**Hand-over after the customer visit: palletising arm**

The customer stacks heavy cartons and loads machines by hand, in aisles that people share, and can't fence the cells. They want a floor-mounted six-axis collaborative robot arm with a separate control cabinet. We expect to sell 300 a year.

**Work**
- Payload 35 kg, gripper included; reach 2,246 mm.
- The tool normally points down, and lifts may start at 1 g (700 N at the flange). With the tool level, the arm must still hold and move a load centred 100 mm beyond the flange.
- Joint speeds: base and shoulder 145°/s, elbow 120°/s, wrist joints 140°/s.
- Base and tool turn at least 320° each way; the elbow folds at least 150° each way.
- Repeatability 0.1 mm.

**Site**
- IP67, 0 to 40 °C. No cables outside, since carton straps catch them.
- The forearm reaches between stacks: 200 mm thick at most.
- The arm weighs at most 185 kg, for their 200 kg hoist and its slings.
- Single-phase 230 V, averaging 1,000 W.
- Floor: four M16 on a 348 mm circle, with two opposite 10 mm pins on the same circle, 15° clockwise of a screw seen from above.
- Tool: ISO 9409-1-80-6-M8.

**People and service**
- ISO 10218-1, with contact limits to ISO/TS 15066. The load must stay up if power fails.
- Any motor can be changed on site. Base and shoulder joints take fresh grease with the arm standing.

**Cost:** aim for €18,000 works cost, without cabinet.

**Our means:** turning, milling, sheet metal, welding and assembly in house. Within reach are sand, gravity and die foundries, forges, extruders, plastics and composite moulders, gear cutters, coaters, electronics firms and the drive catalogues.

## Design

## What 35 kg does at full stretch

I split the reach into an upper arm of 1,070 mm and a forearm of 1,030, with the tool axis 160 to the side and the flange 140 beyond axis 5. √(2,240² + 160²) = 2,246 mm.

With the tool level, the load hangs 2,340 mm from the shoulder: 35 × 9.81 × 2.34 = 803 Nm. The links add an estimated 775 Nm. A 1 g lift with the tool down takes 700 × 2.1 + 2 × 775 = 3,020 Nm.

| Axis | Hold, Nm | 1 g lift, Nm | Rated / peak, Nm |
|---|---|---|---|
| 2 | 1,578 | 3,020 | 1,650 / 3,900 |
| 3 | 598 | 1,045 | 688 / 1,400 |
| 4 | 111 | 222 | 178 / 350 |
| 5 | 86 | 172 | 87 / 204 |

Axis 1 carries no weight torque: about 310 kg m² × 4.5 rad/s² = 1,400 Nm. It gets the same drive as axis 2. Axis 6 turns a centred load, and shares the drive of axis 5.

## Main choices

| Choice | Loses | Wins |
|---|---|---|
| Axes 1, 2 | Strain wave size 50: 1,400 Nm peak. Cycloidal 59:1 with the motor on its axis: 1,578 / 59 / 0.85 = 31 Nm from the motor | Cycloidal behind an 18:62 spur stage, 203:1: 9.1 Nm from a 10 Nm motor |
| Large motors' supply | 48 V: 3,500 / 48 = 73 A | 320 V from rectified mains: 11 A |
| Links | Milled from solid: the upper arm alone starts as about 310 kg of aluminium | Cored sand castings |
| Contact sensing | Six joint torque sensors, perhaps €2,400 of the €18,000 | Motor current and two encoders on each axis |

The side motor also leaves the main axes hollow for cables. Axes 3 to 6 use 120:1 hollow strain wave reducers with the motor on the axis, which keeps the outer arm slim.

The upper arm stands beside the forearm's plane. An in-line elbow would stop the fold early; here the forearm passes with about 70 mm between them.

## Motors against speed

| Axis | Top speed | Motor needs | Motor gives |
|---|---|---|---|
| 1, 2 | 163°/s | 5,520 rpm | 5,600 |
| 3 | 135°/s | 2,700 | 3,000 |
| 4 | 155°/s | 3,100 | 3,200 |
| 5 | 199°/s | 3,980 | 4,600 |
| 6 | 228°/s | 4,560 | 4,600 |

Power is tighter. Raising the load at 145°/s at full stretch takes 1,578 × 2.53 / 0.85 = 4.7 kW from a 3.5 kW motor; the elbow at 120°/s needs 1.7 kW from 1.6. These must pass as short overloads.

Every motor has a power-off brake. Axis 2 needs 1,578 / 203 = 7.8 Nm and gets 12; axis 3 needs 5.0 and gets 10; the wrist axes need under 1 and get 2.

## Hollow castings that stay shut

Iron at equal walls would weigh 2.7 times as much, so the mass limit asks for aluminium. A356-T6 walls run from 8 mm at the shoulder to 5 at the forearm. Halfway along the upper arm, about 2.1 kNm on a section of 14 × 10⁶ mm⁴ gives 15 MPa, a quarter of the 60 or so that sand-cast A356-T6 endures in fatigue. Stresses at the cover openings and screw threads have to be worked out before release.

Die casting can't draw the closed, curved cavities, and its tools suit larger volumes. Sand cores can, and the cover openings let them out.

Six cast covers close the links. Metal stops round their screws set a 1 mm gap, in which 1.5 mm closed-cell foam is squeezed by a third. The stops also earth the covers. Lip seals close the turning seams.

A sealed arm can't draw in cooling air. On axes 4 to 6 the drive board's power bridge lies on a thermal pad on an aluminium cap, and heat runs through carrier and motor case into the casting.

## A forearm joint under 200 mm

The forearm is Ø176 at its root. An outside flange with M6 heads needs about 13 mm more each side: 202 mm. Instead, twelve M6 screws slant at 45° from a turned hub into the casting. Two dowels locate it, and a 0.76 mm stainless band covers the heads at Ø176.

## Materials and processes at 300 a year

| Pieces | Material | Process and what it asks |
|---|---|---|
| Base, links, covers | A356-T6 | Sand cast; cored rooms, milled seats |
| Motor cases, carriers, caps, gear cases, hub, collar, red ring, cable tubes | 6061-T6 | Turned, most then milled or drilled; round steps |
| Motor shafts, gears | 42CrMo4 | Turned, hardened, ground; gears hobbed |
| Tool flange | 7075-T6 | Turned, hard anodised for tool changes |
| Bottom and socket plates | 5052 | Laser-cut, left bare for earthing |
| Band | Stainless 304 | Laser-cut, rolled |
| Brackets | DC01 | Laser-cut, one bend, zinc plated |
| Gaskets | EPDM foam | Laser-cut, no tools |
| Boards | FR4 | Reflow soldered |

Reducers, motors, brakes, encoders, bearings, seals and connectors are bought.

## Cables through six turning axes

The harness runs through every axis and is gripped on both sides of each. Axes 1 and 2 have loops of about a metre, so a full turn twists the cable 360° per metre.

The three large drives sit in the cabinet. The wrist drives sit behind their motors on 48 V, so nothing beyond the elbow carries more. A coupling in the upper arm's root lets trunk and arm harness be renewed separately. It is Ø37, and passes the Ø38 main tubes.

## Building and servicing

1. Build motors and reducers on the bench. Press each output dowel into the bare reducer over an anvil, which spares its bearing.
2. Fit reducers 1 and 2 into the shoulder from the seams, then their motors through the cover opening.
3. Bolt shoulder to base, then the upper arm to output 2.
4. Slide drives 3 and 4 into the elbow and bolt it on. Add hub, forearm with drive 5, and band.
5. Add tool housing, drive 6, collar and tool board.
6. Thread and plug the harness, fit the tool flange, fill grease, close covers, test and calibrate.

For service, motors 1 and 2 come out through the shoulder opening, motor 2 first. Drives 3 to 6 come out as units once the link bolted to their output is off, and for drive 4 the red ring as well. Drive 6 comes out before drive 5, since it hides the screws of that joint. Grease enters on the output side of reducers 1 and 2, and leaves through ports on the shoulder.

## Check against the brief

| Target | Verdict |
|---|---|
| 35 kg, 1 g lift, tool down | Within the reducers' peak torques. To be tested: motor 2 must briefly give 3,020 / 203 / 0.85 = 17.5 Nm, 1.75 times its rating. Output bearings of axes 1, 2, 5 and 6 to be confirmed with their makers |
| 35 kg, tool level | To be tested: the rated torques cover it on estimated link masses, but with only 1 Nm spare at axis 5; the same bearings to be confirmed |
| Reach 2,246 mm | Met |
| Mass 185 kg | Met: 165 kg |
| Speeds | Base and wrist met: 163°/s for 145, and at least 155 for 140; shoulder and elbow to be tested as overloads at full stretch, once the makers' torque curves allow them at 4,910 and 2,400 rpm |
| Base and tool 320°, elbow 150° | Met: 360° and 168°; software must stop the arm striking itself |
| Repeatability 0.1 mm | To be tested; one 20-bit step is 0.013 mm at the flange |
| Forearm 200 mm | Met: 176 mm, and 178 at the red ring behind it; the wrist, with its side offset, is about 310 wide and goes in first, so the customer must say whether the stacks leave it room; if not, the wrist must be redrawn |
| No outside cables | Met from base to collar; the cabinet's leads plug in at the base, and a gripper's at the collar |
| IP67, 0 to 40 °C | To be tested |
| Single-phase supply, 1,000 W average | To be tested with the cabinet |
| Floor and tool faces | Met: four M16 holes and two of Ø10, 15° clockwise of a screw, on 348 mm; six M8 on 80 mm, with tools centred in the flange's Ø50 recess |
| Load held without power | Met at rest by the brakes; stopping from full speed on them alone to be tested, but missed by the sum: at full stretch they slow a falling arm by (12 × 203 − 1,578) / 310 = 2.8 rad/s², so from 145°/s it sinks about 65° further. Before release the cabinet needs enough stored energy to feed drives and brakes until the motors have halted the arm, and the drives until the brakes have then shut; how much has to be worked out |
| ISO 10218-1, contact limits | To be tested; out of reach at full speed, where the flange does 2.53 × 2.24 = 5.7 m/s and the load alone carries about 570 J, while a chest may take 1.6. So each cabinet comes with laser scanners to stand round the cell: they make the safety controller slow the arm before anyone can reach it, which costs output in busy aisles; how much is to be worked out and put to the customer. No arm is released until contact tests have proven the slow speed, and its cell's scanners are shown to cover every way in |
| Motor change, grease in place | Met; the arm must be slung before motor 2 comes out, since its brake goes with it |
| €18,000 | Not costed; sand castings, shared drives and no torque sensors serve it, but only suppliers' prices and our own hours can show it. The laser scanners aren't in it: they come on top, with the cabinet |

The model still lacks the cabinet's energy store and the laser scanners.

Weak spots that remain:
- The axis 3 bearing takes 759 Nm. Swinging the payload at 4.5 rad/s² costs 35 × 4.5 × 2.34 × 1.27 = 468 Nm before the arm's own share, so the controller limits axis 1 to that at full reach.
- The axis 4 bearing takes 849 Nm. Stretched out with the tool level it holds about 454 Nm at rest, so the controller must keep lifts there below 0.8 g. The customer hasn't yet said if that will do.
- The cores through axes 5 and 6 twist within about 0.2 m: 1,800° per metre for a full turn, five times the trunk's. Their life needs a test, and if they break early, a longer free run.
- The hub's screw seats leave less than 1 mm to its rear edge, where no load passes.

design.py (build123d, millimetres) builds the pieces and their assembly, and ends with product, the parts list, where each made piece names the folder of its shop programs. Its other words: bodies: what moves as one, the first standing still; joins: how the copies of a body hold; joints: a tree, each at 0 in the pose drawn; couples: gears, screws, belts and cables; cables: drawn only; order: each copy with the way it comes from, and how far; show: about six seconds of the product at work; stands: false if it is held, hung or bolted down; mounted: what a wall, door or bench holds; yearly: how many are made in a year; spec: the ratings, loads, sizes and flows of such a product; drives: what moves each axis; tools: tool points with their payload. Part 1 of 4:

FILE: design.py
"""Six-axis collaborative arm: 35 kg payload, 2246 mm reach, 165 kg.

Axes 1 and 2: a motor beside the axis drives a hollow cycloidal reducer through a pinion and a centre gear.
Axes 3 to 6: a frameless motor on the axis drives a hollow strain-wave reducer.
Each cast link's skin, above the base, is symmetric about its own plane x = 0. Each drive has its origin on its seat, with z toward its output.
The castings are heat treated to T6 at the foundry, and their machined faces are masked from the paint.
Screws go in with thread locker, but earth screws dry; plugs with thread sealant. A dowel is m6: pressed into one piece, and a slip fit in the other.
"""

import math
from collections import defaultdict, namedtuple
from contextlib import contextmanager
from dataclasses import dataclass
from functools import cache, partial

from build123d import *


# ---------------------------------------------------------------- skeleton
SHOULDER_HEIGHT = 435
UPPER_ARM = 1070
FOREARM = 1030
WRIST_OFFSET = 160
FLANGE_REACH = 140
LEAN = 36  # axis 2, from upright
BEND = 99.75  # axis 3, from stretched
DROOP = 180 - LEAN - BEND  # axis 5: the tool hangs plumb

# Where each link ends at its turning seams
SEAM_1, SEAM_2, SEAM_3, SEAM_4, SEAM_5, SEAM_6 = 214, 160, 131, 250, -71, 88
# How far each drive's seat is sunk behind its seam
SINK_1, SINK_2, SINK_3, SINK_4, SINK_5, SINK_6 = 22, 0, 24, 50, 21, 32

# ---------------------------------------------------------------- skins
# A row is a section across a link: its inner point (y, z), its outer point (y, z), its half width,
# where it is widest (% of the way from inner to outer), and how much fuller than an ellipse it is on each side (%).
SHOULDER_ROWS = (
    (147, SEAM_1, -147, SEAM_1, 147, 50, 0, 0),
    (147, 226, -147, 226, 147, 50, 0, 0),
    (146, 244, -186, 250, 145, 44, 0, 1),
    (146, 262, -209, 305, 138, 38, 0, 6),
    (146, 273, -227, 395, 128, 34, 2, 11),
    (147, 279, -243, 505, 119, 32, 4, 12),
    (149, 283, -183, 592, 117, 33, 5, 10),
    (151, 286, -50, 595, 126, 39, 4, 5),
    (154, 288, 60, 587, 140, 46, 1, 0),
    (157, 288, 125, 583, 147, 50, 0, 0),
    (SEAM_2, 288, SEAM_2, 582, 147, 50, 0, 0),
)
ARM_ROWS = (
    (SEAM_2 + 2, 147, SEAM_2 + 2, -147, 147, 50, 0, 0),
    (169, 147, 178, -156, 150, 50, 0, 0),
    (182, 148, 235, -208, 170, 50, 0, 0),
    (193, 150, 330, -212, 180, 50, 0, 0),
    (200, 153, 388, -120, 171, 50, 2, 2),
    (204, 161, 394, 30, 151, 50, 4, 4),
    (204, 192, 374, 165, 140, 50, 4, 4),
    (201, 330, 346, 330, 121, 50, 4, 4),
    (189, 520, 312, 520, 101, 50, 4, 4),
    (168, 720, 290, 720, 100, 50, 4, 4),
    (153, 870, 269, 870, 103, 50, 4, 4),
    (145, 934, 267, 975, 103, 50, 4, 4),
    (143, 951, 274, 1090, 107, 50, 3, 3),
    (141, 956, 258, 1183, 112, 50, 2, 2),
    (139, 958, 195, 1185, 113, 50, 0, 0),
    (136, 958, 155, 1182, 112, 50, 0, 0),
    (SEAM_3 + 2, 958, SEAM_3 + 2, 1182, 112, 50, 0, 0),
)
RING_AT = 238  # the red ring begins here on the elbow's neck
ELBOW_ROWS = (
    (SEAM_3, 112, SEAM_3, -112, 112, 50, 0, 0),
    (122, 112, 112, -112, 112, 50, 0, 0),
    (112, 113, 50, -113, 111, 50, 0, 0),
    (102, 115, -30, -116, 107, 50, 2, 2),
    (97, 119, -94, -88, 104, 50, 4, 4),
    (95, 126, -107, -5, 103, 50, 3, 3),
    (93, 146, -103, 100, 99, 50, 0, 0),
    (91, 196, -93, 192, 92, 50, 0, 0),
    (89, RING_AT, -89, RING_AT, 89, 50, 0, 0),
)
BAND_END = 276
FOREARM_ROWS = (
    (-88, BAND_END, 88, BAND_END, 88, 50, 0, 0),
    (-87, 400, 87, 400, 87, 50, 0, 0),
    (-80, 650, 80, 650, 80, 50, 0, 0),
    (-71, 860, 73, 860, 74, 50, 0, 0),
    (-65, 938, 75, 950, 68, 50, 0, 0),
    (-64, 953, 90, 1025, 68, 50, 2, 2),
    (-65, 958, 88, 1099, 70, 50, 4, 4),
    (-67, 960, 10, 1104, 70, 50, 2, 2),
    (-69, 960, -45, 1100, 70, 50, 0, 0),
    (SEAM_5, 960, SEAM_5, 1100, 70, 50, 0, 0),
)
HAND_SEAM = WRIST_OFFSET + SEAM_5 - 1
HAND_ROWS = (
    (HAND_SEAM, 70, HAND_SEAM, -70, 70, 50, 0, 0),
    (80, 70, 72, -70, 70, 50, 0, 0),
    (70, 70, 20, -69, 66, 50, 0, 0),
    (62, 71, -58, -66, 63, 50, 6, 6),
    (58, 74, -61, 0, 61, 50, 2, 2),
    (57, 80, -58, 64, 57, 50, 0, 0),
    (57, SEAM_6, -57, SEAM_6, 57, 50, 0, 0),
)
SHOULDER_WALL, ARM_WALL, ELBOW_WALL, FOREARM_WALL, HAND_WALL, COVER_WALL = 8, 7, 6, 5, 5, 4.5
RIB, RIB_ANGLES = 7, (60, 120, 180, 240, 300)  # between the upper arm's shell and its reducer wells

# ---------------------------------------------------------------- covers
GASKET, FOAM = 1, 1.5  # the gap under a cover, and the closed-cell foam that is squeezed into it
Cover = namedtuple("Cover", "rows start end lip screw length seat spots land lug", defaults=(0, None))
# A cover is cut off its link by the plane through start and end (y, z). Its screws stand at spots (x, y) of that plane,
# and at their mirror images; their heads bear at the height seat. A flat cover's rim is trimmed to a land.
# Round each screw a stop stands on the rim, so that metal meets metal through the gasket. A lug on the link's lip takes its earth screw.
SHOULDER_COVER = Cover(SHOULDER_ROWS, (-200, 293), (-8, 587), 12, 5, 16, 6, ((0, -161), (85, -86), (93, 36), (79, 108)), lug=(82, -25))
ELBOW_COVER = Cover(ELBOW_ROWS, (36, -110), (-100, 112), 8, 4, 12, 4.5, ((0, 111), (58, 79), (87, 15), (82, -68), (32, -117)), lug=(-78, -27))
ROOT_COVER = Cover(ARM_ROWS, (366, 150), (300, -195), 9, 5, 16, 6, ((0, 171), (90, 139), (134, 45), (115, -68), (52, -145)), 1.5)
TOP_COVER = Cover(ARM_ROWS, (218, 1170), (260, 965), 7, 4, 12, 4.5, ((0, 88), (60, 44), (81, -30), (58, -90), (0, -109)), 1.5)
KNUCKLE_COVER = Cover(FOREARM_ROWS, (28, 1100), (78, 965), 6, 3, 10, 4, ((0, 52), (50, 0), (42, -48), (0, -65)))
WRIST_CAP = Cover(HAND_ROWS, (62, -58), (-59, 46), 0, 3, 10, 4, ((0, 73), (55, 16)))
CAP_D, CAP_TOP, CAP_CROWN, CAP_EDGE, CAP_BEVEL = 103, -91, 4, 9, 14
CAP_WINDOW, LUG = 95, 22

# ---------------------------------------------------------------- base
FOOT_D, FOOT_H = 378, 30
BASE_TOP = SEAM_1 - 2
BASE_FLARE = ((189, FOOT_H), (177, 42), (166, 65), (160, 88), (153, 134), (148.5, 180), (147, BASE_TOP))  # radius, height
FLOOR_CIRCLE, FLOOR_HOLE, FLOOR_POCKET, FLOOR_SEAT = 348, 17.5, 32, 22  # for four M16 screws on ISO 7089 washers of 30
RELIEF_W, RELIEF_H = 90, 3
BASE_ROOM = (284, 266)  # diameters below and above
BOTTOM_D, BOTTOM_RECESS, BOTTOM_CIRCLE, BOTTOM_SEAL, PLATE = 316, 8, 302, 294, 3.04
PAD_ANGLE, PAD_AT, PAD_W, PAD_H, SOCKET_HEIGHT = 45, 186, 128, 106, 62  # sockets at the back
SOCKET_PLATE, SOCKET_WINDOW, WINDOW_CORNER, SOCKET_SEAL = (120, 86), (94, 60), 11, 5
POWER_SOCKET, SIGNAL_SOCKET, SOCKET_REAR = (-17.5, 50), (30, 25), 22  # place along the plate and thread diameter; their depth behind it
PLUG_HEIGHT, PLUG_SEAT = 254, -168  # grease outlet of axis 1
TOP_PLUG_SEAT, BASE_PLUG_SEAT = 143, 148.5  # from their axes: the outlet of axis 2 on top of the shoulder, and the inlet of axis 1 at the back of the base
GREASE_AT, GREASE_WAY, GREASE_RING = (68, 60), 8, (10, 2)  # radius and angle of the way through a main reducer's output, its bore, and the O-ring round it

# ---------------------------------------------------------------- forearm root and tool end
RING_D, RING_SPIGOT = 178, 3
BAND, BAND_D = 0.76, 176
# The hub's spigot leads the forearm's cored bore onto two dowels; slanted screws under the band cross the joint on a circle, and draw it shut
HUB_D, HUB_SPIGOT, ROOT_D, ROOT_RING = 101, 6, 104, 18
HUB_SCREWS, HUB_SCREW, HUB_SCREW_LENGTH, HUB_CIRCLE, HUB_SLANT, HUB_GRIP = 12, 6, 25, 142, 45, 11
ROOT_NOTCH, ROOT_NOTCH_DEPTH = 10, 4.5  # each slanted thread starts in a cast V-notch, on the flank that is square to it
HUB_DOWEL, HUB_DOWEL_AT, HUB_DOWEL_ANGLES = 6, 80, (30, 180)
HUB_RING, FLANGE_RING = (112, 2), (84, 1)  # O-rings, bore and cord
COLLAR_D, COLLAR_END, COLLAR_ROOM = 114, 135, 82
RECESS, RECESS_CORNER, RECESS_AT, RECESS_FLOOR = (30, 21), 3.5, 113, 52
FLANGE_D, FLANGE_T, FLANGE_CIRCLE, FLANGE_SCREWS, NOTCH = 100, 16, 92, 12, 10
ISO_CIRCLE, ISO_PILOT, ISO_PIN = 80, 50, 8  # ISO 9409-1-80-6-M8
ZERO_HOLE, ZERO_DEPTH = 3.5, 1.5

# ---------------------------------------------------------------- harness
BRACKET_T, BRACKET_BEND, BRACKET_RIM = 2.66, 3, 5
Bracket = namedtuple("Bracket", "name eye eye_at foot width spots")  # spots: its screws, from its heel
SCREWS_IN_LINE = ((-20, 0), (-8, 0))
TRUNK_BRACKET = Bracket("Trunk bracket", 42, 62, 26, 24, SCREWS_IN_LINE)
LOOP_BRACKET = Bracket("Loop bracket", 32.5, 34, 26, 22, SCREWS_IN_LINE)
TOP_BRACKET = Bracket("Top bracket", 30, 31, 18, 40, ((-12, -14), (-12, 14)))
SHOULDER_EYE, TOP_HEEL = 60, 34  # from the axis that the bracket's foot stands beside
# A twist loop lies behind a deck: the bundle bends off the axis, swings out to a circle, and follows that from one angle to another, where it is gripped.
# It starts lifted and on an inner radius, to cross its own end, and comes down to its brackets in the first half turn.
Coil = namedtuple("Coil", "bend inner radius start end lift")
BASE_COIL, ROOT_COIL, GUIDE_ANGLE = Coil(46, 108, 108, -10, 318, 35), Coil(40, 97, 107, -80, 270, 41), 120
BEAM_AT, THROAT_AT = (0, 262, 430), (0, 40, 900)  # where the harness reaches the middle of the upper arm, and where it enters the knuckle
COUPLING_D, COUPLING_THREAD, COUPLING_BACK, COUPLING_FRONT, COUPLING_TURN = 37, 32, 20, 55, -147  # it passes through both main cable tubes; its ends from the bracket's eye; its key's angle
CLIP_D, CLIP_W, CLIP_T, CLIP_AT = 14, 9, 1.6, 13  # a P-clip round a rubber insert, and its loop's distance from its screw
GRIP_DEPTH, GRIP_HEAD = 3.5, 4  # of the grommet in a bearing cap
# Each cable's place across a hollow axis, and its diameter
ARM_LANES = {"motor 3": (0, -6.5, 9), "48 V 4": (-7.3, -1.5, 5.5), "48 V 5": (0, 1.6, 5.5), "48 V 6": (7.3, -1.5, 5.5), "feedback 3": (7.5, 4.5, 3.5), "bus": (-4.5, 7, 6), "earth": (3.5, 8, 3.5)}
ARM_SHIFT = 7  # of the arm's cables in the trunk
ONWARD = {name: (u, v + ARM_SHIFT, d) for name, (u, v, d) in ARM_LANES.items()}
BASE_LANES = {**ONWARD, "motor 1": (-6, -9, 11), "motor 2": (6, -9, 11), "feedback 1": (-13, 6.5, 3.5), "feedback 2": (11, -0.5, 3.5), "bus": (-12.5, -0.5, 6), "earth": (13, 4.5, 3.5)}
SHOULDER_LANES = {**BASE_LANES, "onward bus": ONWARD["bus"], "onward earth": ONWARD["earth"]}
ELBOW_LANES = {name: (u, -v, d) for name, (u, v, d) in ARM_LANES.items()}  # seen from their far end
ROLL_LANES = {"48 V 5": (1.8, 3.1, 5.5), "48 V 6": (1.8, -3.1, 5.5), "bus": (-3.4, 0, 5)}
WRIST_LANES = {"48 V 6": (0, -2.8, 5.5), "bus": (0, 3.1, 5)}
TOOL_LANES = {"bus": (0, 0, 4)}
# A clip on a board's post ends the twist of the axis before: the post, the pillar's height, how the clip is turned, and its lanes
Clip = namedtuple("Clip", "name post height turn lanes")
CLIPS = {5: Clip("Knuckle clip", 0, 7, 240, {"48 V 5": (-3.1, -1.8, 5.5), "48 V 6": (3.1, -1.8, 5.5), "bus": (0, 3.4, 5)}), 6: Clip("Wrist clip", 0, 25, 90, {"48 V 6": (2, 2.7, 5.5), "bus": (2, -3.1, 5), "tool bus": (-3.3, 0, 4)})}

# ---------------------------------------------------------------- drives
PITCH = {3: 0.5, 4: 0.7, 5: 0.8, 6: 1, 8: 1.25, 10: 1.5, 12: 1.75}
CLEARANCE = {3: 3.4, 4: 4.5, 5: 5.5, 6: 6.6, 8: 9, 10: 11, 12: 13.5}
HEAD = {3: 5.5, 4: 7, 5: 8.5, 6: 10, 8: 13, 10: 16, 12: 18}
COUNTERBORE = {3: 6.5, 4: 8, 5: 10, 6: 11, 8: 15, 10: 18, 12: 20}
FLANGED = {10: 21, 12: 24}  # the flange of a screw whose plain head would crush a casting
PLAY, SLIP, CLOSE = 0.12, 0.04, 0.02  # clearance of a large pilot, of a small one, and of a ground or bonded seat
BEARING_GRIP, RUBBER_GRIP = 0.01, 0.2  # interference of an inner ring, and of a seal or grommet
SHRINK, DOWEL_SLIP = 0.1, 0.03  # interference of a stator in its heated case, more than the case grows in 70 K; oversize of a slip reamer
DOWEL_SLOT = 1  # how much longer than wide the slot is through which a reducer's dowel clocks the flange behind it
LIP_PRESS, SQUEEZE = 0.6, 0.22  # how far a seam's lip is bent; of an O-ring's cord
SPRING_ROOM, SPRING_FREE, SPRING_WAVES = 2, 3.5, 4  # the wave spring behind a motor's rear bearing
SNAP_RING_GAP, SEAL_ROOM = 10, (1.5, 2.5)  # degrees; between a motor's front bearing and its seal, without and with a snap ring there
BORE_RING_GAP, BOSS_WALL = 30, 3  # degrees; round the snap ring behind a hollow shaft's front bearing
BRAKE_SPIGOT, HUB_ROOM, READER_DOWEL, READER_DOWEL_AT = 1.5, 1, 3, 37.5  # a large brake's pilot; a brake's bore over its hub; the pins that centre a main reader
LEAD_IN, BREAK = 0.5, 0.3  # chamfers
BOARD, FLAT, SEAL_DEPTH, NOSE_SEAL = 1.6, 0.8, 3.5, 4

Bearing = namedtuple("Bearing", "name bore outside width")
SnapRing = namedtuple("SnapRing", "thickness wall groove groove_width")  # series SW on shafts and SB in bores: without lugs, for thin bearings
Bolts = namedtuple("Bolts", "count size length circle dowel")
Rear = namedtuple("Rear", "brake brake_length disc circle screw lead lead_at board board_hole grip")  # the brake's screws and the posts share one circle
SMALL_REAR = Rear(brake=70, brake_length=18, disc=54, circle=62, screw=3, lead=5.5, lead_at=31.75, board=80, board_hole=18, grip=16)
LARGE_REAR = Rear(brake=96, brake_length=28, disc=74, circle=88, screw=4, lead=9, lead_at=44.5, board=104, board_hole=34, grip=28)
READER_POST, POST_ANGLE, TOOL_POST, TOOL_POSTS, TOOL_BOARD = 7, 30, 8, 71, 80
CAP_FLANGE, CAP_SLOT, ENCODER_RING = 2.5, 28, 4  # of a tube's bearing cap; the width of an encoder's ring
SET_SCREW, SET_LENGTH, SET_DEPTH = 4, 8, 2.5  # keys a stator to its case
# On axes 4 to 6 the rear carrier has a skirt round the brake, and the cap on it is the bridge's heat sink. Its spigot, flange and back, from the reader's back
SKIRT_D, SINK_CIRCLE, SINK_FRONT, SINK_SEAT, SINK_BACK, SINK_POST = 81.4, 76, 3.5, 5.5, 11.5, 5
SKIRT_SLOT = 10  # over each screw of a carrier that is no wider than its skirt
GAP_PAD, GAP_PAD_AT, GAP_PAD_GAP = (40, 15, 3), 20.5, 2.5  # between the bridge and the sink's pedestal
PEDESTAL = ((20, 28), (-20, 28), (-20, 12), (-7, -11), (7, -11), (20, 12))
BOARD_TURN, DRIVE_POSTS = -60, (35, 172, 285)  # of a drive board on its motor; the angles of its posts
# Every socket is on its board's open face; the leads from the motor come up through a notch in the rim: its angle, the radius of its round end's centre, and its width
DRIVE_NOTCH, PLUG_NOTCH, LEAD_NOTCH, TOOL_NOTCH = (90 - BOARD_TURN, 31.5, 11), (90, 45, 24), (210, 38, 12), (180, 26, 6)
# Where the cables meet the boards: radius and angle
DRIVE_TERMINALS = {"motor": (31, 90), "heat": (34.5, 124), "brake": (22, 206), "encoder": (18, 168), "power": (29.5, 248), "bus in": (33, 207), "bus out": (33, 322)}
INTERFACE_TERMINALS = {"heat": (44, 125), "brake": (26, 210), "encoder": (42, 180), "read head": (42, 240), "bus a": (42, 355), "bus b": (42, 310), "feedback": (44, 55)}
TOOL_BUS_HEADER, TOOL_HEADER = (16, 0), (-13, 19)  # the mouths of the tool board's two lying headers, x and y
MATED = {"motor": 16, "heat": 8, "brake": 9, "encoder": 8, "read head": 8}  # how high a drive's own plugs stand on its board


@dataclass(frozen=True)
class Drive:
    """The sizes of one motor and its reducer."""

    name: str
    # motor
    stator: float
    stack: float
    rotor: float
    barrel: float
    nose: float  # from the mounting face back to the stator's room
    bearing: Bearing
    shaft_seal: tuple  # outside, width
    rear: Rear
    screw: int  # of the rear carrier
    spring: float  # the thickness of the wave spring's strip
    # reducer
    flange: float
    plate: float  # the flange between seat and reducer
    rim: float
    body: float
    output: float
    length: float
    pilot: float
    mount: Bolts
    dowel_in: float  # how far the dowel stands into the link; a wrist drive's ends short of the cap's screw behind it
    tie: tuple  # size and length of the three screws that make one unit of reducer and motor
    out: Bolts
    deck: float  # the next link's thickness under the output screws
    tube: tuple  # outside, bore
    seam_seal: tuple  # bore, outside
    gap: float
    # strain-wave drives only
    spline: float = 0  # pitch diameter of the flexspline
    nose_seal: tuple = ()  # bore, outside
    tube_bearing: Bearing = None
    snap_ring: SnapRing = None
    bore_ring: SnapRing = None

    @property
    def mains(self):
        """Whether the motor is fed from the cabinet's 320 V link."""
        return self.rear.board == LARGE_REAR.board

    @property
    def stator_seat(self):
        return self.stator - SHRINK

    @property
    def stator_at(self):
        return -self.nose - 3

    @property
    def tail(self):
        return self.stator_at - self.stack - 6

    @property
    def back(self):
        return self.tail - self.bearing.width

    @property
    def rear_seat(self):
        """The shaft's shoulder for the rear bearing."""
        return self.back + 2 + SPRING_ROOM + self.bearing.width

    @property
    def race(self):
        """The bore of the face of a bearing's outer ring."""
        return self.bearing.outside - 0.32 * (self.bearing.outside - self.bearing.bore)

    @property
    def carrier_bore(self):
        return math.floor(self.race - 1.5)

    @property
    def brake_end(self):
        return self.back - self.rear.brake_length

    @property
    def reader_at(self):
        return self.brake_end - READER_POST

    @property
    def reader_back(self):
        return self.reader_at - BOARD

    @property
    def board_post(self):
        return SINK_POST if not self.mains else 12 if self.spline else 10

    @property
    def board_at(self):
        return self.reader_back - (CAP_FLANGE * bool(self.spline) if self.mains else SINK_BACK) - self.board_post

    @property
    def neck_end(self):
        """Where a bearing cap takes its grommet."""
        return self.board_at + GAP_PAD_GAP * (not self.mains)

    @property
    def bearing_face(self):
        """Where the front bearing meets the case's shoulder."""
        return -self.nose + self.bearing.width

    @property
    def seal_at(self):
        return self.bearing_face + SEAL_ROOM[bool(self.snap_ring)]

    @property
    def face(self):
        return self.plate + self.length

    @property
    def deck_back(self):
        """The cast back of the next link's deck."""
        return self.face + self.deck + 2

    @property
    def shank(self):
        """The cable tube's diameter behind its seat."""
        return self.tube[0] - (0.4 if self.spline else 2)

    @property
    def ring_bore(self):
        """Of the joint encoder's ring."""
        return self.tube_bearing.bore if self.spline else self.shank - 1

    @property
    def wave(self):
        return self.plate + 3, self.plate + 3 + round(self.spline / 5)

    @property
    def cup(self):
        """Where the flexspline's cup has its floor."""
        return self.face - self.out.length + self.deck - self.out.size - 1

    @property
    def pilot_at(self):
        """Where the output's pilot begins; it enters the next link before the dowel does."""
        return self.face - self.out.dowel

    @property
    def dowel_length(self):
        """Of the dowel that runs from the reducer's case into the link."""
        return 2 * math.ceil((self.dowel_in + 3.5 * self.mount.dowel) / 2)

    @property
    def dowel_out(self):
        return self.out.dowel - 1.5

    @property
    def ring(self):
        """The thickness of the casting behind the seat."""
        return self.mount.length - self.plate - self.rim + self.mount.size + 2


MAIN = Drive("Main", 104, 88, 72, 116, 16, Bearing("6005", 25, 47, 12), (35, 7), LARGE_REAR._replace(brake_length=30), 3, 0.5,
             266, 10, 22, 226, 196, 80, 218, Bolts(16, 10, 50, 247, 8), 12, (6, 30), Bolts(12, 12, 40, 160, 10), 20, (44, 38), (268, 282), 2)
ELBOW = Drive("Elbow", 115, 58, 72, 132, 10, Bearing("6908", 40, 62, 12), (52, 7), LARGE_REAR, 4, 0.75,
              190, 10, 16, 156, 132, 64, 140, Bolts(12, 8, 40, 174, 6), 9, (5, 25), Bolts(12, 10, 30, 104, 8), 14, (32, 26), (192, 206), 2,
              127, (37, 47), Bearing("6706", 30, 37, 4), SnapRing(1.5, 2.3, 39, 1.6), SnapRing(1.5, 2.3, 63.2, 1.6))
ROLL = Drive("Roll", 85, 36, 52, 98, 6, Bearing("6806", 30, 42, 7), (40, 5), SMALL_REAR, 3, 0.45,
             170, 8, 18, 144, 126, 53, 116, Bolts(12, 6, 40, 158, 5), 7.5, (4, 25), Bolts(12, 8, 35, 80, 6), 21, (21, 17), (150, 158), 1,
             102, (25, 32), Bearing("6704", 20, 27, 4), SnapRing(1.5, 2.3, 29, 1.6), SnapRing(1.5, 2.3, 43.2, 1.6))
WRIST = Drive("Wrist", 70, 28, 42, 82, 6, Bearing("6805", 25, 37, 7), (35, 4), SMALL_REAR, 3, 0.4,
              104, 6, 11, 84, 66, 38, 72, Bolts(12, 4, 25, 95, 4), 4, (4, 16), Bolts(8, 6, 16, 52, 5), 7, (18, 14), (106, 110), 1,
              63, (22, 28), Bearing("6703", 17, 23, 4), SnapRing(1.2, 1.75, 24, 1.3), SnapRing(1.5, 2.3, 38, 1.6))

# The spur stage of axes 1 and 2
MODULE, PINION_TEETH, GEAR_TEETH, BACKLASH, CYCLOID_RATIO = 2, 18, 62, 0.1, 59
MOTOR_OFFSET = MODULE * (PINION_TEETH + GEAR_TEETH) / 2
GEAR_FLOOR, GEAR_BACK, GEAR_CASE_D = -20, -34, 228
GEAR_AT, GEAR_W, GEAR_BORE, GEAR_CIRCLE, SLEEVE_D = -13, 16, 54, 68, 84
TOOTH_LEAD = 2  # the teeth are chamfered at their ends, to find their mesh
PINION_AT, PINION_W, PINION_BORE, KEY, KEY_LENGTH = 20, 18, 18, 6, 14
NOSE_PILOT, NOSE_RING = 44, 2  # a motor's pilot, and the cord of the O-ring round it
EARS_D, EARS_T, EAR_CIRCLE, EAR_ANGLES = 137, 12, 126, (90, 118, 242, 270)  # its flange is screwed from behind, beside the barrel
EARS_OUTLINE = ((-36, -70), (8, -70), (36, -24), (36, 24), (8, 70), (-36, 70))
TUBE_SEAL, TUBE_STOP = (56, 7), 20  # the seal on the cable tube; the length of the tube's seat in the output

# ---------------------------------------------------------------- frames
ARM_FRAME = Pos(0, 0, SHOULDER_HEIGHT) * Rot(0, -LEAN, 0)
ELBOW_FRAME = ARM_FRAME * Pos(0, 0, UPPER_ARM) * Rot(0, -BEND, 0)
HAND_FRAME = ELBOW_FRAME * Pos(0, 0, FOREARM) * Rot(0, -DROOP, 0) * Pos(0, -WRIST_OFFSET, 0)

# Each drive's seat in the link that carries it, and the same place in the link that it turns
SEAT_1 = Plane((0, 0, SEAM_1 + SINK_1), (0, -1, 0), (0, 0, -1))
SEAT_2 = Plane((0, SEAM_2 - SINK_2, SHOULDER_HEIGHT), (0, 0, 1), (0, 1, 0))
SEAT_3 = Plane((0, SEAM_3 - SINK_3, 0), (0, 0, -1), (0, 1, 0))
SEAT_4 = Plane((0, 0, SEAM_4 - SINK_4), (0, 1, 0), (0, 0, 1))
SEAT_5 = Plane((0, SEAM_5 + SINK_5, FOREARM), (0, 0, -1), (0, -1, 0))
SEAT_6 = Plane((0, 0, SEAM_6 - SINK_6), (0, 1, 0), (0, 0, 1))
WELL_1 = SEAT_1.rotated((0, 0, 90 + PAD_ANGLE))
WELL_2 = Plane((0, SEAM_2 - SINK_2, 0), (0, 0, 1), (0, 1, 0))
WELL_3 = Plane((0, SEAM_3 - SINK_3, UPPER_ARM), (0, 0, -1), (0, 1, 0))
WELL_5 = Plane((0, WRIST_OFFSET + SEAM_5 + SINK_5, 0), (0, 0, -1), (0, -1, 0))
WELL_6 = SEAT_6.rotated((0, 0, 180))
GEAR_MOTOR = Pos(MOTOR_OFFSET, 0, GEAR_BACK)
PAD = Plane(Vector(PAD_AT, 0, SOCKET_HEIGHT).rotate(Axis.Z, PAD_ANGLE), Vector(0, 1, 0).rotate(Axis.Z, PAD_ANGLE), Vector(1, 0, 0).rotate(Axis.Z, PAD_ANGLE))
RECESS_PLANE = Plane((RECESS_FLOOR, 0, RECESS_AT - SEAT_6.origin.Z), (0, 1, 0), (1, 0, 0))
PLUG_PLANE = Plane((0, PLUG_SEAT, PLUG_HEIGHT), (1, 0, 0), (0, -1, 0))
SIDE_PORT_AT = SEAT_1.origin.Z - PLUG_HEIGHT
TOP_PLUG_PLANE = Plane(SEAT_2.from_local_coords((TOP_PLUG_SEAT, 0, SIDE_PORT_AT)), (1, 0, 0), (0, 0, 1))


# ================================================================ features
# Holes go down from their plane. kind: "drill", "tap", "ream" or "flat" (a counterbore that rises depth above the plane).
Holes = namedtuple("Holes", "what plane spots kind d depth sink point fine", defaults=(0, 140, 0))
# A stepped bore goes down from its plane; steps are (diameter, depth, whether it is a fit).
Bore = namedtuple("Bore", "what plane steps")


def polar(radius, angle):
    return radius * math.cos(math.radians(angle)), radius * math.sin(math.radians(angle))


def circle_of(count, diameter, start=None):
    """Evenly spaced spots; they straddle the x axis unless start is given."""
    return [polar(diameter / 2, (180 / count if start is None else start) + 360 * k / count) for k in range(count)]


def mirrored(spots):
    """The same spots on a plane that looks the other way."""
    return [(x, -y) for x, y in spots]


def front(z, plane=Plane.XY):
    return plane.offset(z)


def behind(z, plane=Plane.XY):
    """The plane at z that looks backward; x stays, so y is mirrored."""
    return Plane(plane.offset(z).origin, plane.x_dir, -plane.z_dir)


def radial(radius, angle, z, plane=Plane.XY):
    """The plane that looks outward from a round face."""
    return Plane(plane.location * Rot(0, 0, angle) * Pos(radius, 0, z) * Rot(0, 90, 0))


def chamfered(profile):
    """The corners (diameter, z) of a turned profile, in which a third number asks for a chamfer."""
    corners = []
    for before, corner, after in zip(profile[-1:] + profile[:-1], profile, profile[1:] + profile[:1]):
        for d, z, *_ in (before, after) if len(corner) > 2 else ():
            share = corner[2] / math.hypot((d - corner[0]) / 2, z - corner[1])
            corners.append((corner[0] + (d - corner[0]) * share, corner[1] + (z - corner[1]) * share))
        if len(corner) == 2:
            corners.append(corner)
    return corners


def half_section(profile):
    return Face(Wire.make_polygon([(d / 2, 0, z) for d, z in chamfered(profile)]))


def round_body(profile, plane=Plane.XY):
    return plane.location * Solid.revolve(half_section(profile), 360, Axis.Z)


def ring_profile(outside, bore, z0, z1, *chamfer):
    return [(d, z, *chamfer) for d, z in ((bore, z0), (outside, z0), (outside, z1), (bore, z1))]


def tap_depth(size, engaged):
    """A thread runs a pitch and a half past its screw's tip."""
    return engaged + math.ceil(3 * PITCH[size]) / 2


def groove_depth(cord):
    return (1 - SQUEEZE) * cord


def groove_width(cord):
    return 1.1 * cord + 0.5


def pitch_of(holes):
    return holes.fine or PITCH.get(holes.d, 0)


def drilled_depth(holes):
    """How deep the drill's full diameter goes."""
    return holes.depth + {"tap": 2.5 * pitch_of(holes), "ream": 0.5}.get(holes.kind, 0)


def drilled_size(holes):
    return round(holes.d - {"tap": pitch_of(holes), "ream": 0.2}.get(holes.kind, 0) + 0.001, 1)


def hole_profile(holes):
    if holes.kind == "flat":
        return ring_profile(holes.d, 0, 0, holes.depth)
    d, core, deep = holes.d, drilled_size(holes), drilled_depth(holes)
    mouth = [(0, 1), (holes.sink + 2, 1), (d, (d - holes.sink) / 2)] if holes.sink else [(0, 1), (d, 1)]
    step = [(d, -holes.depth), (core, -holes.depth)] if deep > holes.depth else []
    return [*mouth, *step, (core, -deep), (0, -deep - core / 2 / math.tan(math.radians(holes.point / 2)))]


def places(holes, lift=0):
    return [holes.plane.location * Pos(x, y, lift) for x, y in holes.spots]


def bore_profile(bore):
    profile, top = [(0, 1)], 1
    for d, depth, fits in bore.steps:
        profile += [(d + 2 * LEAD_IN, top), (d + 2 * LEAD_IN, min(top, 0)), (d, min(top, 0) - LEAD_IN)][top < 0:] if fits else [(d, top)]
        profile.append((d, top := -depth))
    return [*profile, (0, top)]


def cut(*features):
    """Takes holes and bores out of the part that is being built."""
    tools = []
    for feature in features:
        if isinstance(feature, Bore):
            tools.append(round_body(bore_profile(feature), feature.plane))
        else:
            tool = round_body(hole_profile(feature))
            tools += [at * tool for at in places(feature)]
    if tools:
        add(tools, mode=Mode.SUBTRACT)


def gear_outline(teeth, first):
    """Involute teeth of 20 degrees, the first at that angle."""
    pitch = MODULE * teeth / 2
    base, root, tip = pitch * math.cos(math.radians(20)), pitch - 1.25 * MODULE, pitch + MODULE

    def half_tooth(r):
        involute = lambda radius: math.tan(a := math.acos(min(base / radius, 1))) - a
        return math.degrees((math.pi * MODULE - BACKLASH) / 4 / pitch + involute(pitch) - involute(r))

    start, edges = max(base, root), []
    flank = (start, (start + tip) / 2 - 0.3, tip)
    for k in range(teeth):
        at = first + 360 * k / teeth
        for side in (-1, 1):
            edges.append(Edge.make_three_point_arc(*(polar(r, at + side * half_tooth(r)) for r in flank)))
            if root < start:
                edges.append(Edge.make_line(*(polar(r, at + side * half_tooth(start)) for r in (root, start))))
        edges.append(Edge.make_three_point_arc(*(polar(tip, at + side * half_tooth(tip)) for side in (-1, 0, 1))))
        edges.append(Edge.make_three_point_arc(*(polar(root, at + a) for a in (half_tooth(start), 180 / teeth, 360 / teeth - half_tooth(start)))))
    return Face(Wire(edges))


# ================================================================ flowing bodies
HALF = 12  # spans in each half of a section


def faired(rows):
    """Sections along the cubic spline that the rows guide, from the first row to the last."""
    steps = [math.sqrt(math.dist(a[:2], b[:2]) + 2 * math.dist(a[2:4], b[2:4])) for a, b in zip(rows, rows[1:])]
    knots = [0] * 4 + [sum(steps[:k]) / sum(steps) for k in range(2, len(rows) - 2)] + [1] * 4
    count, sections = 2 * len(rows) + 6, []
    for t in (i / (count - 1) for i in range(count)):
        k = min(max(j for j, knot in enumerate(knots) if knot <= t), len(rows) - 1)
        near = list(rows[k - 3:k + 1])
        for level in (1, 2, 3):
            for j in range(3, level - 1, -1):
                share = (t - knots[j + k - 3]) / (knots[j + k + 1 - level] - knots[j + k - 3])
                near[j] = [u + (v - u) * share for u, v in zip(near[j - 1], near[j])]
        sections.append(near[3])
    return sections


def section_points(row):
    y0, z0, y1, z1, half, widest, inner_full, outer_full = row
    inner, outer, points = Vector(0, y0, z0), Vector(0, y1, z1), []
    for k in range(2 * HALF):
        c, s = polar(1, 180 * k / HALF)
        swell = 1 + (inner_full * (1 + c) + outer_full * (1 - c)) / 200 * (2 * s * c) ** 2
        points.append(inner + (outer - inner) * (0.5 - 0.5 * c * swell + (widest / 100 - 0.5) * s * s) + Vector(half * s * swell, 0, 0))
    return points


def inset(ring, by, slopes=None):
    """A flat ring of points drawn in by that much; further where the surface through it slopes."""
    middle, normal = (ring[0] + ring[HALF]) / 2, (ring[HALF] - ring[0]).cross(Vector(1, 0, 0))
    moved = []
    for k, point in enumerate(ring):
        along = ring[(k + 1) % len(ring)] - ring[k - 1]
        inward = along.cross(normal).normalized()
        lean = max(abs(inward.dot(along.cross(slopes[k]).normalized())), 0.6) if slopes else 1
        moved.append(point + inward * math.copysign(by / lean, inward.dot(middle - point)))
    return moved


def half_curves(ring):
    ends = [Vector((8 * ring[a].X - ring[b].X) / 6, 0, 0) for a, b in ((1, 2), (HALF - 1, HALF - 2))]
    return [Edge.make_spline([ring[way * k] for k in range(HALF + 1)], [ends[0] * way, ends[1] * -way], parameters=list(range(HALF + 1)), scale=False) for way in (1, -1)]


def through(rings):
    """The smooth solid through rings of points that are symmetric about x = 0."""
    sides = [Shell.make_loft([Wire([curve]) for curve in curves]).face() for curves in zip(*map(half_curves, rings))]
    rim = lambda ring: [min(side.edges(), key=lambda e: min((e.position_at(0.5) - p).length for p in ring[2:HALF - 1] + ring[HALF + 2:-1])) for side in sides]
    return Solid(Shell([*sides, Face(Wire(rim(rings[0]))), Face(Wire(rim(rings[-1])))]))


@cache
def skin(rows, wall=0):
    """A link's outer body, or with a wall the room inside it."""
    rings = [section_points(row) for row in faired(rows)]
    if wall:
        runs = [[b - a for a, b in zip(rings[max(i - 1, 0)], rings[min(i + 1, len(rings) - 1)])] for i in range(len(rings))]
        rings = [inset(ring, wall, run) for ring, run in zip(rings, runs)]
    return through(rings)


# ================================================================ cover openings
def cover_plane(cover):
    (y0, z0), (y1, z1) = cover.start, cover.end
    return Plane((0, (y0 + y1) / 2, (z0 + z1) / 2), (1, 0, 0), (0, z0 - z1, y1 - y0))


def cover_spots(cover):
    return [(x, y) for x, y in cover.spots] + [(-x, y) for x, y in reversed(cover.spots) if x]


def lip_depth(cover):
    return cover.length - cover.seat + cover.screw + 2


@cache
def cover_blank(cover, height=GASKET, wall=0):
    """What lies above that height over the cover's plane, in that plane's coordinates."""
    return skin(cover.rows, wall).transform_shape(cover_plane(cover).forward_transform).split(Plane.XY.offset(height), Keep.TOP)


@cache
def cover_outline(cover, height=GASKET):
    side = max(cover_blank(cover, height).faces().filter_by(Plane.XY)[0].edges(), key=lambda e: e.center().X)
    half = [Vector(p.X, p.Y) for p in side.positions([k / HALF for k in range(HALF + 1)])]
    half = half if half[0].Y > half[-1].Y else half[::-1]
    return half + [Vector(-p.X, p.Y) for p in half[-2:0:-1]]


def cover_rim(cover):
    return cover_outline(cover, GASKET + cover.land)


def window_outline(cover, smaller=0):
    if cover is WRIST_CAP:
        return cap_ring(CAP_WINDOW - 2 * smaller, 0)
    return inset(cover_outline(cover, cover.seat), cover.lip + smaller)


def screw_lobes(cover):
    """The lip swells round each screw."""
    with BuildSketch(mode=Mode.PRIVATE) as lobes:
        for x, y in cover_spots(cover) if cover.lip else ():
            SlotCenterPoint((1.15 * x, 1.15 * y), (x, y), 2.6 * cover.screw + 5)
    return lobes.faces() if cover.lip else []


@cache
def window(cover):
    opening = Face(Wire(half_curves(window_outline(cover))))
    return opening.cut(*screw_lobes(cover)).face() if cover.lip else opening


def cap_ring(diameter, rise):
    """Where a cylinder about axis 6 meets the wrist cap's plane, lifted along that axis."""
    plane, points = cover_plane(WRIST_CAP), []
    for point in map(plane.from_local_coords, cover_outline(WRIST_CAP)):
        x, y = polar(diameter / 2, math.degrees(math.atan2(point.Y, point.X)))
        points.append(plane.to_local_coords(Vector(x, y, plane.origin.Z - (y - plane.origin.Y) * plane.z_dir.Y / plane.z_dir.Z - rise)))
    return points


def opening(cover, above=1):
    """The way through a link's lip, in the link's coordinates."""
    plane, depth = cover_plane(cover), lip_depth(cover) + 2
    way = Vector(0, 0, 1 / plane.z_dir.Z) if cover is WRIST_CAP else plane.z_dir
    with BuildSketch(mode=Mode.PRIVATE) as free:
        add(window(cover))
        if cover.lug:
            SlotCenterPoint((1.15 * cover.lug[0], cover.lug[1]), cover.lug, LUG, mode=Mode.SUBTRACT)
    return Solid.extrude((plane.location * free.face()).translate(way * -depth), way * (depth + above))


def lug_earth(cover):
    return Holes("earth screw", cover_plane(cover), [cover.lug], "tap", 6, 12)


def cover_threads(cover):
    return Holes("cover screws", cover_plane(cover), cover_spots(cover), "tap", cover.screw, tap_depth(cover.screw, cover.length - cover.seat))


def cover_holes(cover):
    seat = front(cover.seat)
    return [Holes("screw seats", seat, cover_spots(cover), "flat", COUNTERBORE[cover.screw], 70 if cover.lip else 25),
            Holes("screw holes", seat, cover_spots(cover), "drill", CLEARANCE[cover.screw], cover.seat + 0.5)]


def cover_reliefs(cover):
    """Where a cover is steep, a cast recess takes the feather edge off a screw's seat."""
    size, reliefs = COUNTERBORE[cover.screw], []
    for spot in map(Vector, cover.spots if cover.lip else ()):
        outward = (half_curves(cover_outline(cover))[0].closest_points(spot)[0] - spot).normalized()
        edge, normal = max(cover_blank(cover).find_intersection_points(Axis(spot + outward * (size / 2 + 0.9), (0, 0, 1))), key=lambda hit: hit[0].Z)
        x, y = (round(v, 1) for v in tuple(spot + outward * 3)[:2])
        if normal.Z < 0.55:
            reliefs.append(Holes("reliefs", front(max(math.floor(edge.Z), cover.seat + 1)), sorted({(x, y), (-x, y)}), "flat", size, 40))
    return reliefs


# ================================================================ seats and wells
def seat_bore(drive, seat, sink):
    """The bore that takes a drive."""
    pilot = drive.barrel if drive.spline else GEAR_CASE_D
    return Bore("drive seat", seat.offset(sink), [(drive.flange + 1, sink, False)] * (sink > 0) + [(pilot, sink + drive.ring + 1, True)])


def slip_hole(what, plane, spot, dowel, depth):
    """Takes a dowel that is pressed into the other piece."""
    return Holes(what, plane, [spot], "ream", dowel + DOWEL_SLIP, depth, dowel + 2 * LEAD_IN)


def seat_holes(drive, seat):
    bolts = drive.mount
    return [Holes("drive screws", seat, circle_of(bolts.count, bolts.circle), "tap", bolts.size, tap_depth(bolts.size, bolts.length - drive.plate - drive.rim)),
            slip_hole("drive dowel", seat, (-bolts.circle / 2, 0), bolts.dowel, drive.dowel_in + 0.5)]


def seat_ring(drive, seat, sink, diameter):
    return round_body(ring_profile(diameter, 0, -drive.ring, sink + 5), seat)


def well_steps(drive, sink):
    """The well that covers a reducer and centres on its output: diameters, and how far along the drive they reach."""
    seal, heads = sink + drive.gap + SEAL_DEPTH, drive.plate + drive.rim + drive.mount.size + 2
    return [(drive.seam_seal[1], seal), *[(drive.flange + 4, heads)] * (heads > seal), *[(drive.body + 4, drive.pilot_at)] * (drive.pilot_at > seal + 1), (drive.output, drive.face)]


def well_bore(drive, well, sink):
    mouth = sink + drive.gap
    steps = [(d, z - mouth, d in (drive.output, drive.seam_seal[1])) for d, z in well_steps(drive, sink)]
    return Bore("reducer well", behind(mouth, well), [*steps, (drive.tube[0], drive.deck_back + 2 - mouth, False)])


def well_body(drive, well, sink, wall, diameter):
    """The metal round a well, with the ring that ties it to the shell."""
    mouth, shoulder = sink + drive.gap, well_steps(drive, sink)[-3][1]
    outside, top = drive.body + 4 + 2 * wall, drive.deck_back
    return round_body([(0, mouth - 5), (diameter, mouth - 5), (diameter, shoulder + wall), (outside, shoulder + wall), (outside, top, wall), (0, top)], well)


def output_holes(drive, well=Plane.XY, cast=True):
    bolts, top = drive.out, front(drive.face + drive.deck, well)
    spots = circle_of(bolts.count, bolts.circle)
    return [Holes("output screws", top, spots, "drill", CLEARANCE[bolts.size], drive.deck + 0.5),
            slip_hole("output dowel", behind(drive.face, well), (-bolts.circle / 2, 0), bolts.dowel, min(drive.deck + 2.5, bolts.dowel + 4)),
            *[Holes("screw seats", top, spots, "flat", FLANGED.get(bolts.size, COUNTERBORE[bolts.size]) + 2, 3)] * cast]


BRACKET_LEG = BRACKET_BEND + BRACKET_T / 2


def coil_heel(well, coil, angle, ahead=0):
    """The heel of a bracket on the back of a main deck, whose eye lies on a twist loop at that angle, or that far on along its tangent."""
    return Plane(well.location * Rot(0, 0, angle) * Pos(coil.radius, ahead - BRACKET_LEG, MAIN.deck_back) * Rot(0, 0, 90))


BASE_HEEL = coil_heel(WELL_1, BASE_COIL, BASE_COIL.end)
GUIDE_HEEL, COUPLING_HEEL = coil_heel(WELL_2, ROOT_COIL, GUIDE_ANGLE), coil_heel(WELL_2, ROOT_COIL, ROOT_COIL.end, COUPLING_BACK)
TOP_GUIDE_HEEL = Plane(WELL_3.location * Pos(TOP_HEEL, 0, ELBOW.deck_back))


def bracket_threads(size, plane):
    return Holes("bracket screws", plane, size.spots, "tap", 4, 9.5)


GREASE_SPOT = polar(*GREASE_AT)


def grease_port(plane, spot=(0, 0), above=8):
    """A plug's sunk seat and its thread."""
    return [Holes("grease plug seat", plane, [spot], "flat", 18, above), Holes("grease plug", plane, [spot], "tap", 12, 12.5, fine=1.5)]


def deck_grease(well):
    """The way that meets the one in a main reducer's output, with the seat of the O-ring between them."""
    (bore, cord), spots = GREASE_RING, mirrored([GREASE_SPOT])
    return [Holes("grease ring seat", behind(MAIN.face + groove_depth(cord), well), spots, "flat", bore + 2 * cord, 3), Holes("grease way", behind(MAIN.face, well), spots, "drill", GREASE_WAY, MAIN.deck / 2)]


def deck_earth(well):
    """An earth screw and its bare, flat seat on the back of a deck."""
    seat = front(MAIN.face + MAIN.deck, well)
    return [Holes("earth screw", seat, [(105, 0)], "tap", 6, 10), Holes("earth seat", seat, [(105, 0)], "flat", FLANGED[MAIN.out.size] + 2, 3)]


# ================================================================ cast links
# A link: its skin, wall and covers, the drives that it carries (drive, seat, sink, diameter there) and the outputs that turn it.
Link = namedtuple("Link", "rows wall covers seats wells")
SHOULDER_LINK = Link(SHOULDER_ROWS, SHOULDER_WALL, [SHOULDER_COVER], [(MAIN, SEAT_1, SINK_1, 380), (MAIN, SEAT_2, SINK_2, 330)], [])
ARM_LINK = Link(ARM_ROWS, ARM_WALL, [ROOT_COVER, TOP_COVER], [], [(MAIN, WELL_2, SINK_2, 400), (ELBOW, WELL_3, SINK_3, 232)])
ELBOW_LINK = Link(ELBOW_ROWS, ELBOW_WALL, [ELBOW_COVER], [(ELBOW, SEAT_3, SINK_3, 232), (ROLL, SEAT_4, RING_AT - SEAT_4.origin.Z, 190)], [])
FOREARM_LINK = Link(FOREARM_ROWS, FOREARM_WALL, [KNUCKLE_COVER], [(WRIST, SEAT_5, SINK_5, 146)], [])

HAND_LINK = Link(HAND_ROWS, HAND_WALL, [WRIST_CAP], [(WRIST, SEAT_6, SINK_6, 130)], [(WRIST, WELL_5, SINK_5, 150)])

ROOT_BORE = Bore("root", behind(BAND_END), [(ROOT_D, ROOT_RING + 2, False)])  # stays as it is cast


def hub_screw_planes(out):
    """Square to each slanted screw, that far out from where it crosses the forearm's joint."""
    return [Plane(radial(HUB_CIRCLE / 2, 360 * (k + 0.5) / HUB_SCREWS, BAND_END).location * Rot(0, HUB_SLANT, 0)).offset(out) for k in range(HUB_SCREWS)]


HUB_FACE, HUB_DOWEL_SPOTS = BAND_END - SEAT_4.origin.Z, [polar(HUB_DOWEL_AT, angle) for angle in HUB_DOWEL_ANGLES]
ROOT_DOWELS = [slip_hole("hub dowel", behind(HUB_FACE, SEAT_4), spot, HUB_DOWEL, HUB_SPIGOT) for spot in mirrored(HUB_DOWEL_SPOTS)]
ARM_INLET = grease_port(front(MAIN.face + MAIN.deck, WELL_2), GREASE_SPOT, 3)
ARM_FITTINGS = [*deck_earth(WELL_2), *deck_grease(WELL_2), *ARM_INLET, bracket_threads(LOOP_BRACKET, GUIDE_HEEL), bracket_threads(LOOP_BRACKET, COUPLING_HEEL), bracket_threads(TOP_BRACKET, TOP_GUIDE_HEEL)]
ROOT_THREADS = [Holes("hub screw", plane, [(0, 0)], "tap", HUB_SCREW, tap_depth(HUB_SCREW, HUB_SCREW_LENGTH - HUB_GRIP - ROOT_NOTCH_DEPTH)) for plane in hub_screw_planes(-ROOT_NOTCH_DEPTH)]


def root_notches():
    flank = 3 * ROOT_NOTCH_DEPTH
    return [thread.plane.location * Pos(-ROOT_NOTCH_DEPTH, -ROOT_NOTCH / 2) * Solid.make_box(flank, ROOT_NOTCH, flank) for thread in ROOT_THREADS]


def link_room(link):
    """The cored room inside a link, up to the rings, wells and lips that close it."""
    with BuildPart(mode=Mode.PRIVATE) as room:
        add(skin(link.rows, link.wall))
        for cover in link.covers:
            split(bisect_by=cover_plane(cover).offset(-lip_depth(cover)), keep=Keep.BOTTOM)
            add(opening(cover, above=8))
        for drive, seat, sink, diameter in link.seats:
            add(seat_ring(drive, seat, sink, diameter), mode=Mode.SUBTRACT)
        for drive, well, sink, diameter in link.wells:
            add(well_body(drive, well, sink, link.wall, diameter), mode=Mode.SUBTRACT)
            if link is ARM_LINK:
                with Locations(*(well.location * Rot(0, 0, angle) for angle in RIB_ANGLES)):
                    Box(0.6 * diameter, RIB, drive.face + drive.deck - 10, align=(Align.MIN, Align.CENTER, Align.MIN), mode=Mode.SUBTRACT)
        if link is SHOULDER_LINK:
            add(round_body(ring_profile(MAIN.barrel + 4, 0, MAIN.back - 15, MAIN.back + 15), Plane(SEAT_2.location * GEAR_MOTOR)))  # lets motor 2 pass the lip
        if link is FOREARM_LINK:
            split(bisect_by=front(BAND_END + ROOT_RING), keep=Keep.TOP)
    return max(room.solids(), key=lambda solid: solid.volume)


def link_bores(link):
    return [seat_bore(*seat[:3]) for seat in link.seats] + [well_bore(*well[:3]) for well in link.wells] + [ROOT_BORE] * (link is FOREARM_LINK)


def link_holes(link):
    holes = [*map(cover_threads, link.covers), *(lug_earth(cover) for cover in link.covers if cover.lug), *ARM_FITTINGS * (link is ARM_LINK)]
    for drive, seat, *_ in link.seats:
        holes += seat_holes(drive, seat)
    for drive, well, *_ in link.wells:
        holes += output_holes(drive, well)
    return holes


def hollow_link(link):
    """Builds a link's shell in the part that is being built, and opens it for its covers."""
    add(skin(link.rows))
    for cover in link.covers:
        split(bisect_by=cover_plane(cover), keep=Keep.BOTTOM)
    add(link_room(link), mode=Mode.SUBTRACT)


# Grease goes in on the output side of a main reducer, passes its bearings, its discs and the spur stage, and leaves on the shoulder.
# Behind each outlet's plug lies the gear case's own; the waste pipe screws into that port.
OUTLETS = [[*grease_port(plane, above=above), Holes("grease way", plane, [(0, 0)], "drill", GREASE_WAY, seat - GEAR_CASE_D / 2 + 1)] for plane, seat, above in ((PLUG_PLANE, -PLUG_SEAT, 20), (TOP_PLUG_PLANE, TOP_PLUG_SEAT, 8))]


def zero_hole(radius, angle, z, plane):
    return Holes("zero hole", radial(radius, angle, z, plane), [(0, 0)], "drill", ZERO_HOLE, ZERO_DEPTH, point=118)


BASE_ZERO = [zero_hole(147.3, 0, SINK_1 + 10, SEAT_1)]
SHOULDER_ZERO = [zero_hole(148.3, 0, SINK_1 - 5, SEAT_1), zero_hole(146.8, 90, SINK_2 - 5, SEAT_2)]
ARM_ZERO = [zero_hole(149.9, 90, SINK_2 + 10, WELL_2), zero_hole(111.7, 210, SINK_3 + 7, WELL_3)]
ELBOW_ZERO = [zero_hole(112, 210, SINK_3 - 5, SEAT_3), zero_hole(91.1, 0, -8, SEAT_4)]
FOREARM_ZERO = [zero_hole(87.8, 0, BAND_END - SEAT_4.origin.Z + 9, SEAT_4), zero_hole(70, 100, SINK_5 - 5, SEAT_5)]
HAND_ZERO = [zero_hole(69.3, 100, SINK_5 + 7, WELL_5), zero_hole(57.1, 90, SINK_6 - 4, WELL_6)]
COLLAR_ZERO = zero_hole(COLLAR_D / 2, 90, SINK_6 + 7, Plane.XY)


def make_shoulder():
    with BuildPart() as shoulder:
        hollow_link(SHOULDER_LINK)
        cut(*link_bores(SHOULDER_LINK), *link_holes(SHOULDER_LINK), *OUTLETS[0], *OUTLETS[1], *SHOULDER_ZERO)
    return shoulder.part


def make_upper_arm():
    with BuildPart() as arm:
        hollow_link(ARM_LINK)
        cut(*link_bores(ARM_LINK), *link_holes(ARM_LINK), *ARM_ZERO)
    return arm.part


def make_elbow():
    with BuildPart() as elbow:
        hollow_link(ELBOW_LINK)
        cut(*link_bores(ELBOW_LINK), *link_holes(ELBOW_LINK), *ELBOW_ZERO)
    return elbow.part


def make_forearm():
    with BuildPart() as forearm:
        hollow_link(FOREARM_LINK)
        add(root_notches(), mode=Mode.SUBTRACT)
        cut(*link_bores(FOREARM_LINK), *link_holes(FOREARM_LINK), *ROOT_DOWELS, *ROOT_THREADS, *FOREARM_ZERO)
    return forearm.part


def make_tool_housing():
    with BuildPart() as housing:
        hollow_link(HAND_LINK)
        cut(*link_bores(HAND_LINK), *link_holes(HAND_LINK), *HAND_ZERO)
    return housing.part


# ---------------------------------------------------------------- base
DECK_BELOW = WELL_1.origin.Z - MAIN.deck_back
WELL_DEPTH = BASE_TOP - WELL_1.origin.Z + MAIN.face
BASE_WELL = Bore("reducer well", front(BASE_TOP), [(MAIN.seam_seal[1], SEAL_DEPTH, True), (MAIN.flange + 4, WELL_DEPTH - MAIN.face + MAIN.pilot_at, False), (MAIN.output, WELL_DEPTH, True), (MAIN.tube[0], WELL_DEPTH + MAIN.deck + 4, False)])
BOTTOM_BORE = Bore("bottom plate recess", behind(0), [(BOTTOM_D + 2, BOTTOM_RECESS, False), (BOTTOM_SEAL, BOTTOM_RECESS + GASKET, False)])
BOTTOM_SPOTS = circle_of(8, BOTTOM_CIRCLE)
SOCKET_SPOTS = [(x * (SOCKET_PLATE[0] / 2 - 8), y * (SOCKET_PLATE[1] / 2 - 7)) for x, y in ((1, 1), (-1, 1), (-1, -1), (1, -1))]
FLOOR_HOLES = Holes("floor screws", front(FLOOR_SEAT), circle_of(4, FLOOR_CIRCLE, 0), "drill", FLOOR_HOLE, FLOOR_SEAT + 0.5, FLOOR_HOLE + 2 * LEAD_IN)
FLOOR_SEATS = Holes("floor screw seats", FLOOR_HOLES.plane, FLOOR_HOLES.spots, "flat", FLOOR_POCKET, 3)
BASE_PLUG_PLANE = radial(BASE_PLUG_SEAT, GREASE_AT[1], MAIN.face + MAIN.deck / 2, WELL_1)
BASE_INLET = [*grease_port(BASE_PLUG_PLANE), Holes("grease way", BASE_PLUG_PLANE, [(0, 0)], "drill", 10.5, BASE_PLUG_SEAT - GREASE_AT[0] + 1)]
BASE_HOLES = [FLOOR_HOLES, FLOOR_SEATS, *output_holes(MAIN, WELL_1), bracket_threads(TRUNK_BRACKET, BASE_HEEL), *deck_earth(WELL_1), *deck_grease(WELL_1),
              Holes("floor dowels", behind(0), circle_of(2, FLOOR_CIRCLE, 15), "ream", 10, 12, 10 + 2 * LEAD_IN),
              Holes("bottom plate screws", behind(BOTTOM_RECESS), BOTTOM_SPOTS, "tap", 5, 9.5),
              Holes("socket plate screws", PAD, SOCKET_SPOTS, "tap", 5, 9.5)]


def base_body(stock=0):
    with BuildPart(mode=Mode.PRIVATE) as body:
        with BuildSketch(Plane.XZ):
            with BuildLine():
                Spline(*BASE_FLARE)
                Polyline(BASE_FLARE[-1], (BASE_FLARE[-1][0] - 0.1, BASE_TOP + 3), (0, BASE_TOP + 3), (0, -stock), (FOOT_D / 2 + 0.7, -stock), BASE_FLARE[0])
            make_face()
        revolve()
        with BuildSketch(front(-stock).rotated((0, 0, PAD_ANGLE))):
            with Locations((PAD_AT / 2 + 3, 0)):
                RectangleRounded(PAD_AT + 6, PAD_W + 6, 4)
        extrude(amount=PAD_H + stock, taper=1.5)
        with BuildSketch(front(FLOOR_SEAT + 2)):
            with PolarLocations(FLOOR_CIRCLE / 2 + 15, 4):
                SlotCenterToCenter(30, FLOOR_POCKET + 0.4)
        extrude(amount=PAD_H, taper=-1.2, mode=Mode.SUBTRACT)
    return body.part


def socket_window(wider=0):
    """Length, width and corner radius of the window behind the sockets, or of an outline that much wider all round."""
    return *(side + 2 * wider for side in SOCKET_WINDOW), WINDOW_CORNER + wider


def base_room():
    return round_body([(0, -1), (BASE_ROOM[0], -1), (BASE_ROOM[1], DECK_BELOW, 8), (0, DECK_BELOW)])


def make_base():
    with BuildPart() as base:
        add(base_body())
        split(bisect_by=front(BASE_TOP), keep=Keep.BOTTOM)
        split(bisect_by=PAD, keep=Keep.BOTTOM)
        add(base_room(), mode=Mode.SUBTRACT)
        with BuildSketch():
            for angle in (45, 135):
                Rectangle(2 * FOOT_D, RELIEF_W, rotation=angle)
        extrude(amount=RELIEF_H, mode=Mode.SUBTRACT)
        with BuildSketch(PAD):
            RectangleRounded(*socket_window())
        extrude(amount=BASE_ROOM[1] / 2 - PAD_AT - 8, mode=Mode.SUBTRACT)
        with BuildSketch(PAD):
            RectangleRounded(*socket_window(SOCKET_SEAL))
        extrude(amount=-GASKET, mode=Mode.SUBTRACT)
        cut(BASE_WELL, BOTTOM_BORE, *BASE_HOLES, *BASE_ZERO)
        for holes in BASE_INLET:
            cut(holes)
    return base.part


# ================================================================ cast covers
def cover_hollow(cover, below=0):
    """The room under a cover; its wall and its screw bosses have draft."""
    tall, draft = 150, math.tan(math.radians(2))
    with BuildPart(mode=Mode.PRIVATE) as hollow:
        add(through([[p + Vector(0, 0, z) for p in window_outline(cover, z * draft)] for z in (-below - 1, tall)]))
        add(cover_blank(cover, -below, COVER_WALL), mode=Mode.INTERSECT)
        add([Solid.extrude_taper(lobe.translate((0, 0, -below - 1)), Vector(0, 0, tall), -2) for lobe in screw_lobes(cover)], mode=Mode.SUBTRACT)
    return hollow.solid()


def cover_body(cover, stock=0):
    with BuildPart(mode=Mode.PRIVATE) as body:
        add(cover_blank(cover, GASKET - stock))
        if cover.land:
            add(through([[p + Vector(0, 0, z) for p in inset(cover_rim(cover), 0.03 * z)] for z in (-5, 100)]), mode=Mode.INTERSECT)
    return body.part


def add_stops(cover):
    with Locations(*cover_spots(cover)):
        Cylinder(HEAD[cover.screw] / 2, GASKET + 0.5, align=(Align.CENTER, Align.CENTER, Align.MIN))
